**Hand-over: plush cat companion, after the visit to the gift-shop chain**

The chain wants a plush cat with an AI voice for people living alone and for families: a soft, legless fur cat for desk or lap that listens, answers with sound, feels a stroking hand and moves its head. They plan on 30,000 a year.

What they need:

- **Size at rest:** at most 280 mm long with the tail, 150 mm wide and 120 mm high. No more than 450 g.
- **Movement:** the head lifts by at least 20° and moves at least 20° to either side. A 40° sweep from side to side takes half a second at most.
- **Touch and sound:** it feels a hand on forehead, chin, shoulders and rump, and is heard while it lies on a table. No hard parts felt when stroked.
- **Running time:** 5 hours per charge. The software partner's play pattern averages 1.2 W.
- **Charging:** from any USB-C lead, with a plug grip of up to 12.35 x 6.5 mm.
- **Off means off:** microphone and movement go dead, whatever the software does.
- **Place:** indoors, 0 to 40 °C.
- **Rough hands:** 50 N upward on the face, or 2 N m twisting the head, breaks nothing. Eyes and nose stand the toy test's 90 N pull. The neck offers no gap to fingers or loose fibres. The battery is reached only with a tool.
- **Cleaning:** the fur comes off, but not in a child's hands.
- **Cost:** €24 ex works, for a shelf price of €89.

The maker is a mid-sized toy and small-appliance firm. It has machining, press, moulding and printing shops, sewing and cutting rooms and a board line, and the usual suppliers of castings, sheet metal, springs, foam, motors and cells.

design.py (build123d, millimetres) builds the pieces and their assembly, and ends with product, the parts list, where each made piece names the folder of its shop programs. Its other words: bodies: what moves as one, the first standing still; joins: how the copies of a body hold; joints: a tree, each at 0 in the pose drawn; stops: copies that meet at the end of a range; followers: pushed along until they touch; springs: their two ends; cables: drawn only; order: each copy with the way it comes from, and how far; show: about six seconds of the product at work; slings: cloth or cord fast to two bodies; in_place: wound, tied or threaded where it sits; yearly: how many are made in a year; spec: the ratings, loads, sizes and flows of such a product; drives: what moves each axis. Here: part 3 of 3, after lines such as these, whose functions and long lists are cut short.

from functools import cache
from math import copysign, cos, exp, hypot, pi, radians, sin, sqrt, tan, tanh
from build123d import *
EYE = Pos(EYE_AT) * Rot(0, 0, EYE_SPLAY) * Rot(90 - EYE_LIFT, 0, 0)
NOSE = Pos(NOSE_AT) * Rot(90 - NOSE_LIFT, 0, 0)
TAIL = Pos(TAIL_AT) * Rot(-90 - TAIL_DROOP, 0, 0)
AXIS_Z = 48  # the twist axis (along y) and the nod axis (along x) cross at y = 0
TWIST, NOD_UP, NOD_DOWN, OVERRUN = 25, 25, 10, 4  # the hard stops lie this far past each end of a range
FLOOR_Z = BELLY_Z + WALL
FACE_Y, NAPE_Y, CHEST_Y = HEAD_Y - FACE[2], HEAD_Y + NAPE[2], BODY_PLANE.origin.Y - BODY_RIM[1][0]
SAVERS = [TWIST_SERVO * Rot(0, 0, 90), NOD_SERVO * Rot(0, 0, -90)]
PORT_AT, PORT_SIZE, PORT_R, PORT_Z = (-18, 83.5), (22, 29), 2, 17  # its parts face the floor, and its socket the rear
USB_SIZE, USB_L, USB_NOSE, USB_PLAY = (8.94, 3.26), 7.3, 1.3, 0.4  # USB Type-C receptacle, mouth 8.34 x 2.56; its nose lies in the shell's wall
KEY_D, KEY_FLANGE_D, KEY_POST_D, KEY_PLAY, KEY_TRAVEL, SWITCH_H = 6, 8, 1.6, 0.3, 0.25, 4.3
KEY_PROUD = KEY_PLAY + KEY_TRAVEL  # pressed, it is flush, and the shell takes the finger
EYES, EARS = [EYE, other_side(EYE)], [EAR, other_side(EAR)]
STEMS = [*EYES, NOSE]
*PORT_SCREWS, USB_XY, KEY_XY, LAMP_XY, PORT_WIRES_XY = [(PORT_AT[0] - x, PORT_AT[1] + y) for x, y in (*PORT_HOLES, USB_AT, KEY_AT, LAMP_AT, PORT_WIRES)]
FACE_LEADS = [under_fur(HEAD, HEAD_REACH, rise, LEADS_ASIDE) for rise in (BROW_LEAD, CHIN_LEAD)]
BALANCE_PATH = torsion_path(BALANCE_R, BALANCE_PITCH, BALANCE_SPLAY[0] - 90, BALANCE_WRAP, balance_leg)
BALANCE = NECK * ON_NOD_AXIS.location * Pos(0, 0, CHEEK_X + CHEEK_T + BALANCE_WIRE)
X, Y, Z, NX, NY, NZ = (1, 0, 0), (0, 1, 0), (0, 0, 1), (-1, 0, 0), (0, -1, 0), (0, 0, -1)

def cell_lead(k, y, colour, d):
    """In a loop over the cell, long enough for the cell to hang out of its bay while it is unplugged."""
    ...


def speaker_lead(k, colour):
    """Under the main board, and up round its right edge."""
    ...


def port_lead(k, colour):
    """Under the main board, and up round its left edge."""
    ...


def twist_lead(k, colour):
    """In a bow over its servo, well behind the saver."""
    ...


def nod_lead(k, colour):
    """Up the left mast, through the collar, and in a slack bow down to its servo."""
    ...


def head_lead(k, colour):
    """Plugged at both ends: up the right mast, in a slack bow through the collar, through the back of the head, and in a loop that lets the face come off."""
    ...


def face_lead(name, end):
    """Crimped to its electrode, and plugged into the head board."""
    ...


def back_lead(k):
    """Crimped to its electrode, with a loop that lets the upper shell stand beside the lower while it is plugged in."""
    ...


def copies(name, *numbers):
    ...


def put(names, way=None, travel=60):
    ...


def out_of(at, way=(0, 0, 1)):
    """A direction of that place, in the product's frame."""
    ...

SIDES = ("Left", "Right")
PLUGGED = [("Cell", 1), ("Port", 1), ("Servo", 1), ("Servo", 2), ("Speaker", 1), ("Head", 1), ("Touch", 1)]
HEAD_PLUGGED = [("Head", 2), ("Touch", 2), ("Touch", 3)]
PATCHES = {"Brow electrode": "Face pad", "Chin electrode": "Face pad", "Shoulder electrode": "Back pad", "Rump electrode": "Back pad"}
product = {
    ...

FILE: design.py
    "joins": [
        *[[f"Saver hub-{k}", f"Servo output-{k}", "press"] for k in (1, 2)],  # a splined push fit, held by its screw
        *[[f"Saver spring-{k}", other, "clamp"] for k, link in ((1, "Neck bracket-1"), (2, "Head yoke-1")) for other in (f"Saver hub-{k}", link)],
        ["Microphone boot-1", "Face shell-1", "press"], ["Microphone-1", "Head board-1", "solder"],
        ["USB-C socket-1", "Port board-1", "solder"], ["Power switch-1", "Port board-1", "solder"],
        *[[f"{name} socket-{k}", board, "solder"] for board, plugs in (("Main board-1", PLUGGED), ("Head board-1", HEAD_PLUGGED)) for name, k in plugs],
        *[[f"{name} plug-{k}", f"{name} socket-{k}", "press"] for name, k in PLUGGED + HEAD_PLUGGED],  # held by their contacts and friction ramps, and pulled by hand
        *[[f"{pad} pad-1", f"{shell} shell-1", "glue"] for pad, shell in (("Face", "Face"), ("Nape", "Nape"), ("Back", "Upper"), ("Belly", "Lower"))],
        *[[f"{patch}-1", f"{pad}-1", "glue"] for patch, pad in PATCHES.items()],
        ["Cell pad-1", "Lower shell-1", "glue"], ["Cell pad-2", "Cell door-1", "glue"],
        ["Screw retainer-1", "Fitting screw-3", "press"], ["Screw retainer-2", "Fitting screw-4", "press"],
        ["Cable tie-1", "Lower shell-1", "tie"], ["Cable tie-2", "Lower shell-1", "tie"], ["Cable tie-3", "Nape shell-1", "tie"],
        ["Sleeve tie-1", "Neck sleeve-1", "tie"],
        ["Lock washer-1", "Eye-1", "snap"], ["Lock washer-2", "Eye-2", "snap"], ["Lock washer-3", "Nose-1", "snap"],
        *[[f"{a}-1", f"{b}-1", "sew"] for a, b in (
            ("Face fur", "Left nape fur"), ("Face fur", "Right nape fur"), ("Left nape fur", "Right nape fur"),
            ("Left body fur", "Right body fur"), ("Left body fur", "Zip"), ("Right body fur", "Zip"), ("Belly fur", "Zip"), ("Belly fur", "Right neck fur"),
            ("Chest fur", "Zip"), ("Chest fur", "Left neck fur"), ("Chest fur", "Left body fur"), *[(f"{side} {panel} fur", "Zip") for side in SIDES for panel in ("nape", "neck")],
            ("Left neck fur", "Left body fur"), ("Right neck fur", "Right body fur"), ("Left neck fur", "Right neck fur"), ("Left neck fur", "Left nape fur"), ("Right neck fur", "Right nape fur"),
            ("Upper tail fur", "Lower tail fur"), *[(f"{half} tail fur", f"{side} body fur") for half in ("Upper", "Lower") for side in SIDES])],
        *[[f"Outer ear-{k}", other, "sew"] for k in (1, 2) for other in (f"Inner ear-{k}", f"Ear stiffener-{k}")],
        *[[f"{layer}-{k}", panel, "sew"] for k, side in enumerate(SIDES, 1) for layer, panel in (
            ("Outer ear", "Face fur-1"), ("Inner ear", "Face fur-1"), ("Outer ear", f"{side} nape fur-1"), ("Ear stiffener", f"{side} nape fur-1"))],
    ],
    "joints": [
        {"name": "twist", "type": "hinge", "on": "body", "moves": "neck", "at": [0, CHEST_Y, AXIS_Z], "axis": [0, 1, 0], "range": [-TWIST, TWIST]},
        # on a table the chin lies at 0, and a downward nod lifts the chest
        {"name": "nod", "type": "hinge", "on": "neck", "moves": "head", "at": [0, 0, AXIS_Z], "axis": [-1, 0, 0], "range": [-NOD_DOWN, NOD_UP]},
        {"name": "power key", "type": "slide", "on": "body", "moves": "key", "at": [*KEY_XY, FLOOR_Z], "axis": [0, 0, 1], "range": [0, KEY_PROUD]},
        {"name": "switch", "type": "slide", "on": "body", "moves": "button", "at": [*KEY_XY, PORT_Z - SWITCH_H], "axis": [0, 0, 1], "range": [0, KEY_TRAVEL]},
    ],
    "followers": [{"joint": "switch", "between": ["Power switch button-1", "Key cap-1"], "toward": -1}],
    "stops": [{"joint": "power key", "at": 0, "between": ["Key cap-1", "Lower shell-1"]}, {"joint": "power key", "at": KEY_PROUD, "between": ["Key cap-1", "Power switch button-1"]},
              {"joint": "switch", "at": KEY_TRAVEL, "between": ["Power switch button-1", "Power switch-1"]}],
    "slings": [[c, "body", "head"] for c in ("Left neck fur-1", "Right neck fur-1", "Neck sleeve-1", "Zip-1")],
    "springs": [{"copy": "Balance spring-1", **{end: [link, [round(v, 2) for v in (BALANCE * Pos(BALANCE_PATH[k] @ 1)).position]] for end, link, k in (("from", "neck", 0), ("to", "head", 2))}}],
    # The savers pass 0.17 of the servos' 0.18 N m.
    "drives": [{"joint": joint, "by": [f"Servo case-{k}", f"Servo output-{k}"], "rated": 0.06, "peak": 0.17, "speed": 150, "brake": False} for joint, k in (("twist", 1), ("nod", 2))],
    # Rails: VBUS 5 V 1 A from the USB-C socket, over the port ribbon to a switching charger with a power path and a ten-hour timer, which charges with 0.68 A and loses 0.3 W;
    #   VBAT 3.7 V from the protected cell (BT1, with its thermistor), fused at 3 A: about 1 A in motion, 1.7 A with one servo stalled, 3 A with both, for a second at most;
    #   VSYS 0.8 A from the charger (from the cable if there is one, else from the cell), for the key's latch, the speaker's amplifier and the regulator;
    #   +3V3 0.5 A from that regulator, for the radio module, the accelerometer, the current amplifiers and the head board;
    #   +5V 1.6 A from a boost stage on VBAT, for the two servos (0.8 A each at stall); they rest while the cell charges.
    # Twist servo with its potentiometer: J4, three wires. Nod servo with its potentiometer: J3, three wires through the collar. Each has its own PTC fuse, shunt and current amplifier.
    # Speaker: class-D amplifier, J5. Shoulder and rump electrodes: J7. Head board, with the microphone's amplifier and a touch chip each for brow and chin: J6, five wires through the collar.
    # Power key and charge lamp: J2, port ribbon. The key is the stop button: it throws a latch that shuts the regulator down without the controller, whereupon the servo rail's switch
    #   falls open and 65 uA are left. The controller opens that switch too, after a stall of one second.
    "cables": [
        cell_lead(0, 14.5, "red", 1.4), cell_lead(1, 12.5, "black", 1.4), cell_lead(2, 10.5, "yellow", 0.9),
        speaker_lead(0, "red"), speaker_lead(1, "black"),
        *[port_lead(k, colour) for k, colour in enumerate(("green", "white", "black", "red"))],
        *[lead(k, colour) for lead in (twist_lead, nod_lead) for k, colour in enumerate(("orange", "red", "brown"))],
        *[head_lead(k, colour) for k, colour in enumerate(("white", "black", "red", "green", "yellow"))],
        back_lead(0), back_lead(1), face_lead("brow", FACE_LEADS[0]), face_lead("chin", FACE_LEADS[1]),
    ],
    "order": [
        put("Lower shell-1"), put("Key cap-1", Z),
        {"group": "port board", "steps": [put("Port board-1"), put("USB-C socket-1", NZ, 15), put(["Power switch-1", "Power switch button-1"], NZ, 15)]},
        {"put": ["@port board"], "path": [[0, -USB_NOSE - 0.3, 0], [0, 0, 60]]}, put(copies("Board screw", 1, 2), Z),
        put("Speaker gasket-1", Z), put("Speaker-1", Z), put("Speaker cup-1", Z), put(copies("Fitting screw", 1, 2), Z),
        {"group": "main board", "steps": [put("Main board-1"), put("Cell socket-1", NZ, 15), put([f"{name} socket-{k}" for name, k in PLUGGED[1:]], Z, 15)]},
        put("@main board", Z), put(copies("Board screw", 3, 4, 5, 6), Z), put(["Port plug-1", "Speaker plug-1", "Head plug-1"], Z),
        *[{"group": f"{axis} servo", "steps": [put([f"Servo case-{k}", f"Servo output-{k}"]), *[put(f"{name}-{k}", out_of(at), 15) for name in ("Saver hub", "Spline screw, thread lock", "Saver spring")]]}
          for k, (axis, at) in enumerate(zip(("twist", "nod"), SAVERS), 1)],
        {"group": "neck", "steps": [
            put("Neck bracket-1"), put("@nod servo", NY), put(copies("Servo screw", 3, 4), X), put("Balance spring-1", X),
            put("Head yoke-1", NY), put("Pivot screw-1", X), put("Pivot screw-2", NX),
            put("@twist servo", Y), put("Servo cradle-1", NZ), put(copies("Servo screw", 1, 2), Y)]},
        put("@neck", Z), put(copies("Bearing cap", 1, 2), Z), put(copies("Cap screw", 1, 2, 3, 4), Z), put(copies("Mount screw", 1, 2), Z),
        put(copies("Servo plug", 1, 2), Z), put(copies("Cable tie", 1, 2), Z), put("Belly pad-1", NZ),
        {"group": "upper shell", "steps": [put("Upper shell-1"), put("Back pad-1", Z), put(["Shoulder electrode-1", "Rump electrode-1"], Z)]},
        put("Touch plug-1", Z), put("@upper shell", Z), put(copies("Shell screw", 1, 2, 3, 4), Z, 80),
        put("Neck sleeve-1", NY), {"put": ["Sleeve tie-1"], "in_place": "tied"},
        {"group": "nape shell", "steps": [put("Nape shell-1"), put("Nape pad-1", Y)]}, put("@nape shell", NY), put(copies("Mount screw", 3, 4), NY), put("Cable tie-3", NY),
        {"group": "head board", "steps": [put("Head board-1"), put([f"{name} socket-{k}" for name, k in HEAD_PLUGGED], Y, 15), put("Microphone-1", NY, 15)]},
        {"group": "face shell", "steps": [put("Face shell-1"), put("Microphone boot-1", Y), put("@head board", Y), put(copies("Board screw", 7, 8), Y),
                                          put("Face pad-1", NY), put(["Brow electrode-1", "Chin electrode-1"], NY), put([f"{name} plug-{k}" for name, k in HEAD_PLUGGED], Y)]},
        put("@face shell", NY), put(copies("Shell screw", 5, 6, 7, 8), NY, 70),
        put("Cell pad-1", NZ), put("Cell plug-1", NZ), put("Cell-1", NZ),
        {"group": "door", "steps": [put("Cell door-1"), put("Cell pad-2", Z, 15), put(copies("Fitting screw", 3, 4), NZ, 15), put(copies("Screw retainer", 1, 2), Z, 15)]}, put("@door", NZ),
        # The cover is sewn whole, inside out. Its open zip leaves a mouth of 450 mm round, which passes the padded head and body (365) and is drawn over the rump;
        {"group": "face", "steps": [put("Face fur-1"), *[put(f"{name}-{k + 1}", out_of(at), 20) for k, at in enumerate(EYES) for name in ("Eye bezel", "Eye")], put("Nose-1", out_of(NOSE), 20),
                                    *[put(f"{name}-{k + 1}", out_of(at, NZ), 20) for k, at in enumerate(STEMS) for name in ("Backing disc", "Lock washer")]]},
        put("@face", NY), put("Zip-1", NZ, 40), put("Left nape fur-1", X, 80), put("Right nape fur-1", NX, 80), put("Left neck fur-1", X, 80), put("Right neck fur-1", NX, 80),
        put("Left body fur-1", X, 80), put("Right body fur-1", NX, 80),
        put(["Belly fur-1", "Chest fur-1"], NZ, 20),
        *[step for k, at in enumerate(EARS, 1) for step in (
            {"group": f"ear {k}", "steps": [put(f"Outer ear-{k}"), put(f"Ear stiffener-{k}", out_of(at, NY), 30), put(f"Inner ear-{k}", out_of(at), 20)]}, put(f"@ear {k}", out_of(at, Y), 30))],
        {"group": "tail", "steps": [put("Lower tail fur-1"), put("Tail pad-1", out_of(TAIL, NY), 40), put("Upper tail fur-1", out_of(TAIL, NY), 40)]}, put("@tail", out_of(TAIL), 30),
    ],
    "show": [{"move": {"nod": 22}, "seconds": 1}, {"move": {"twist": 22}, "seconds": 0.8}, {"move": {"twist": -22}, "seconds": 1.3}, {"move": {"twist": 0}, "seconds": 0.7},
             {"move": {"nod": 6}, "seconds": 0.5}, {"move": {"nod": NOD_UP}, "seconds": 0.6}, {"move": {"nod": 0}, "seconds": 1.1}],
    "spec": {"grams": 340,
             "volts": 3.7, "watts": 1.2, "run_hours": 5, "use": "toy, indoor", "celsius": [0, 40],
             "loads": [{"on": "Face shell-1", "newtons": 50, "way": Z, "at": [0, FACE_Y, AXIS_Z]}, {"joint": "twist", "newton_metres": 2},  # a hand that forces the head
                       {"on": "Eye-1", "newtons": 90, "way": out_of(EYE)}, {"on": "Nose-1", "newtons": 90, "way": out_of(NOSE)}]},  # a toy's pull test
}
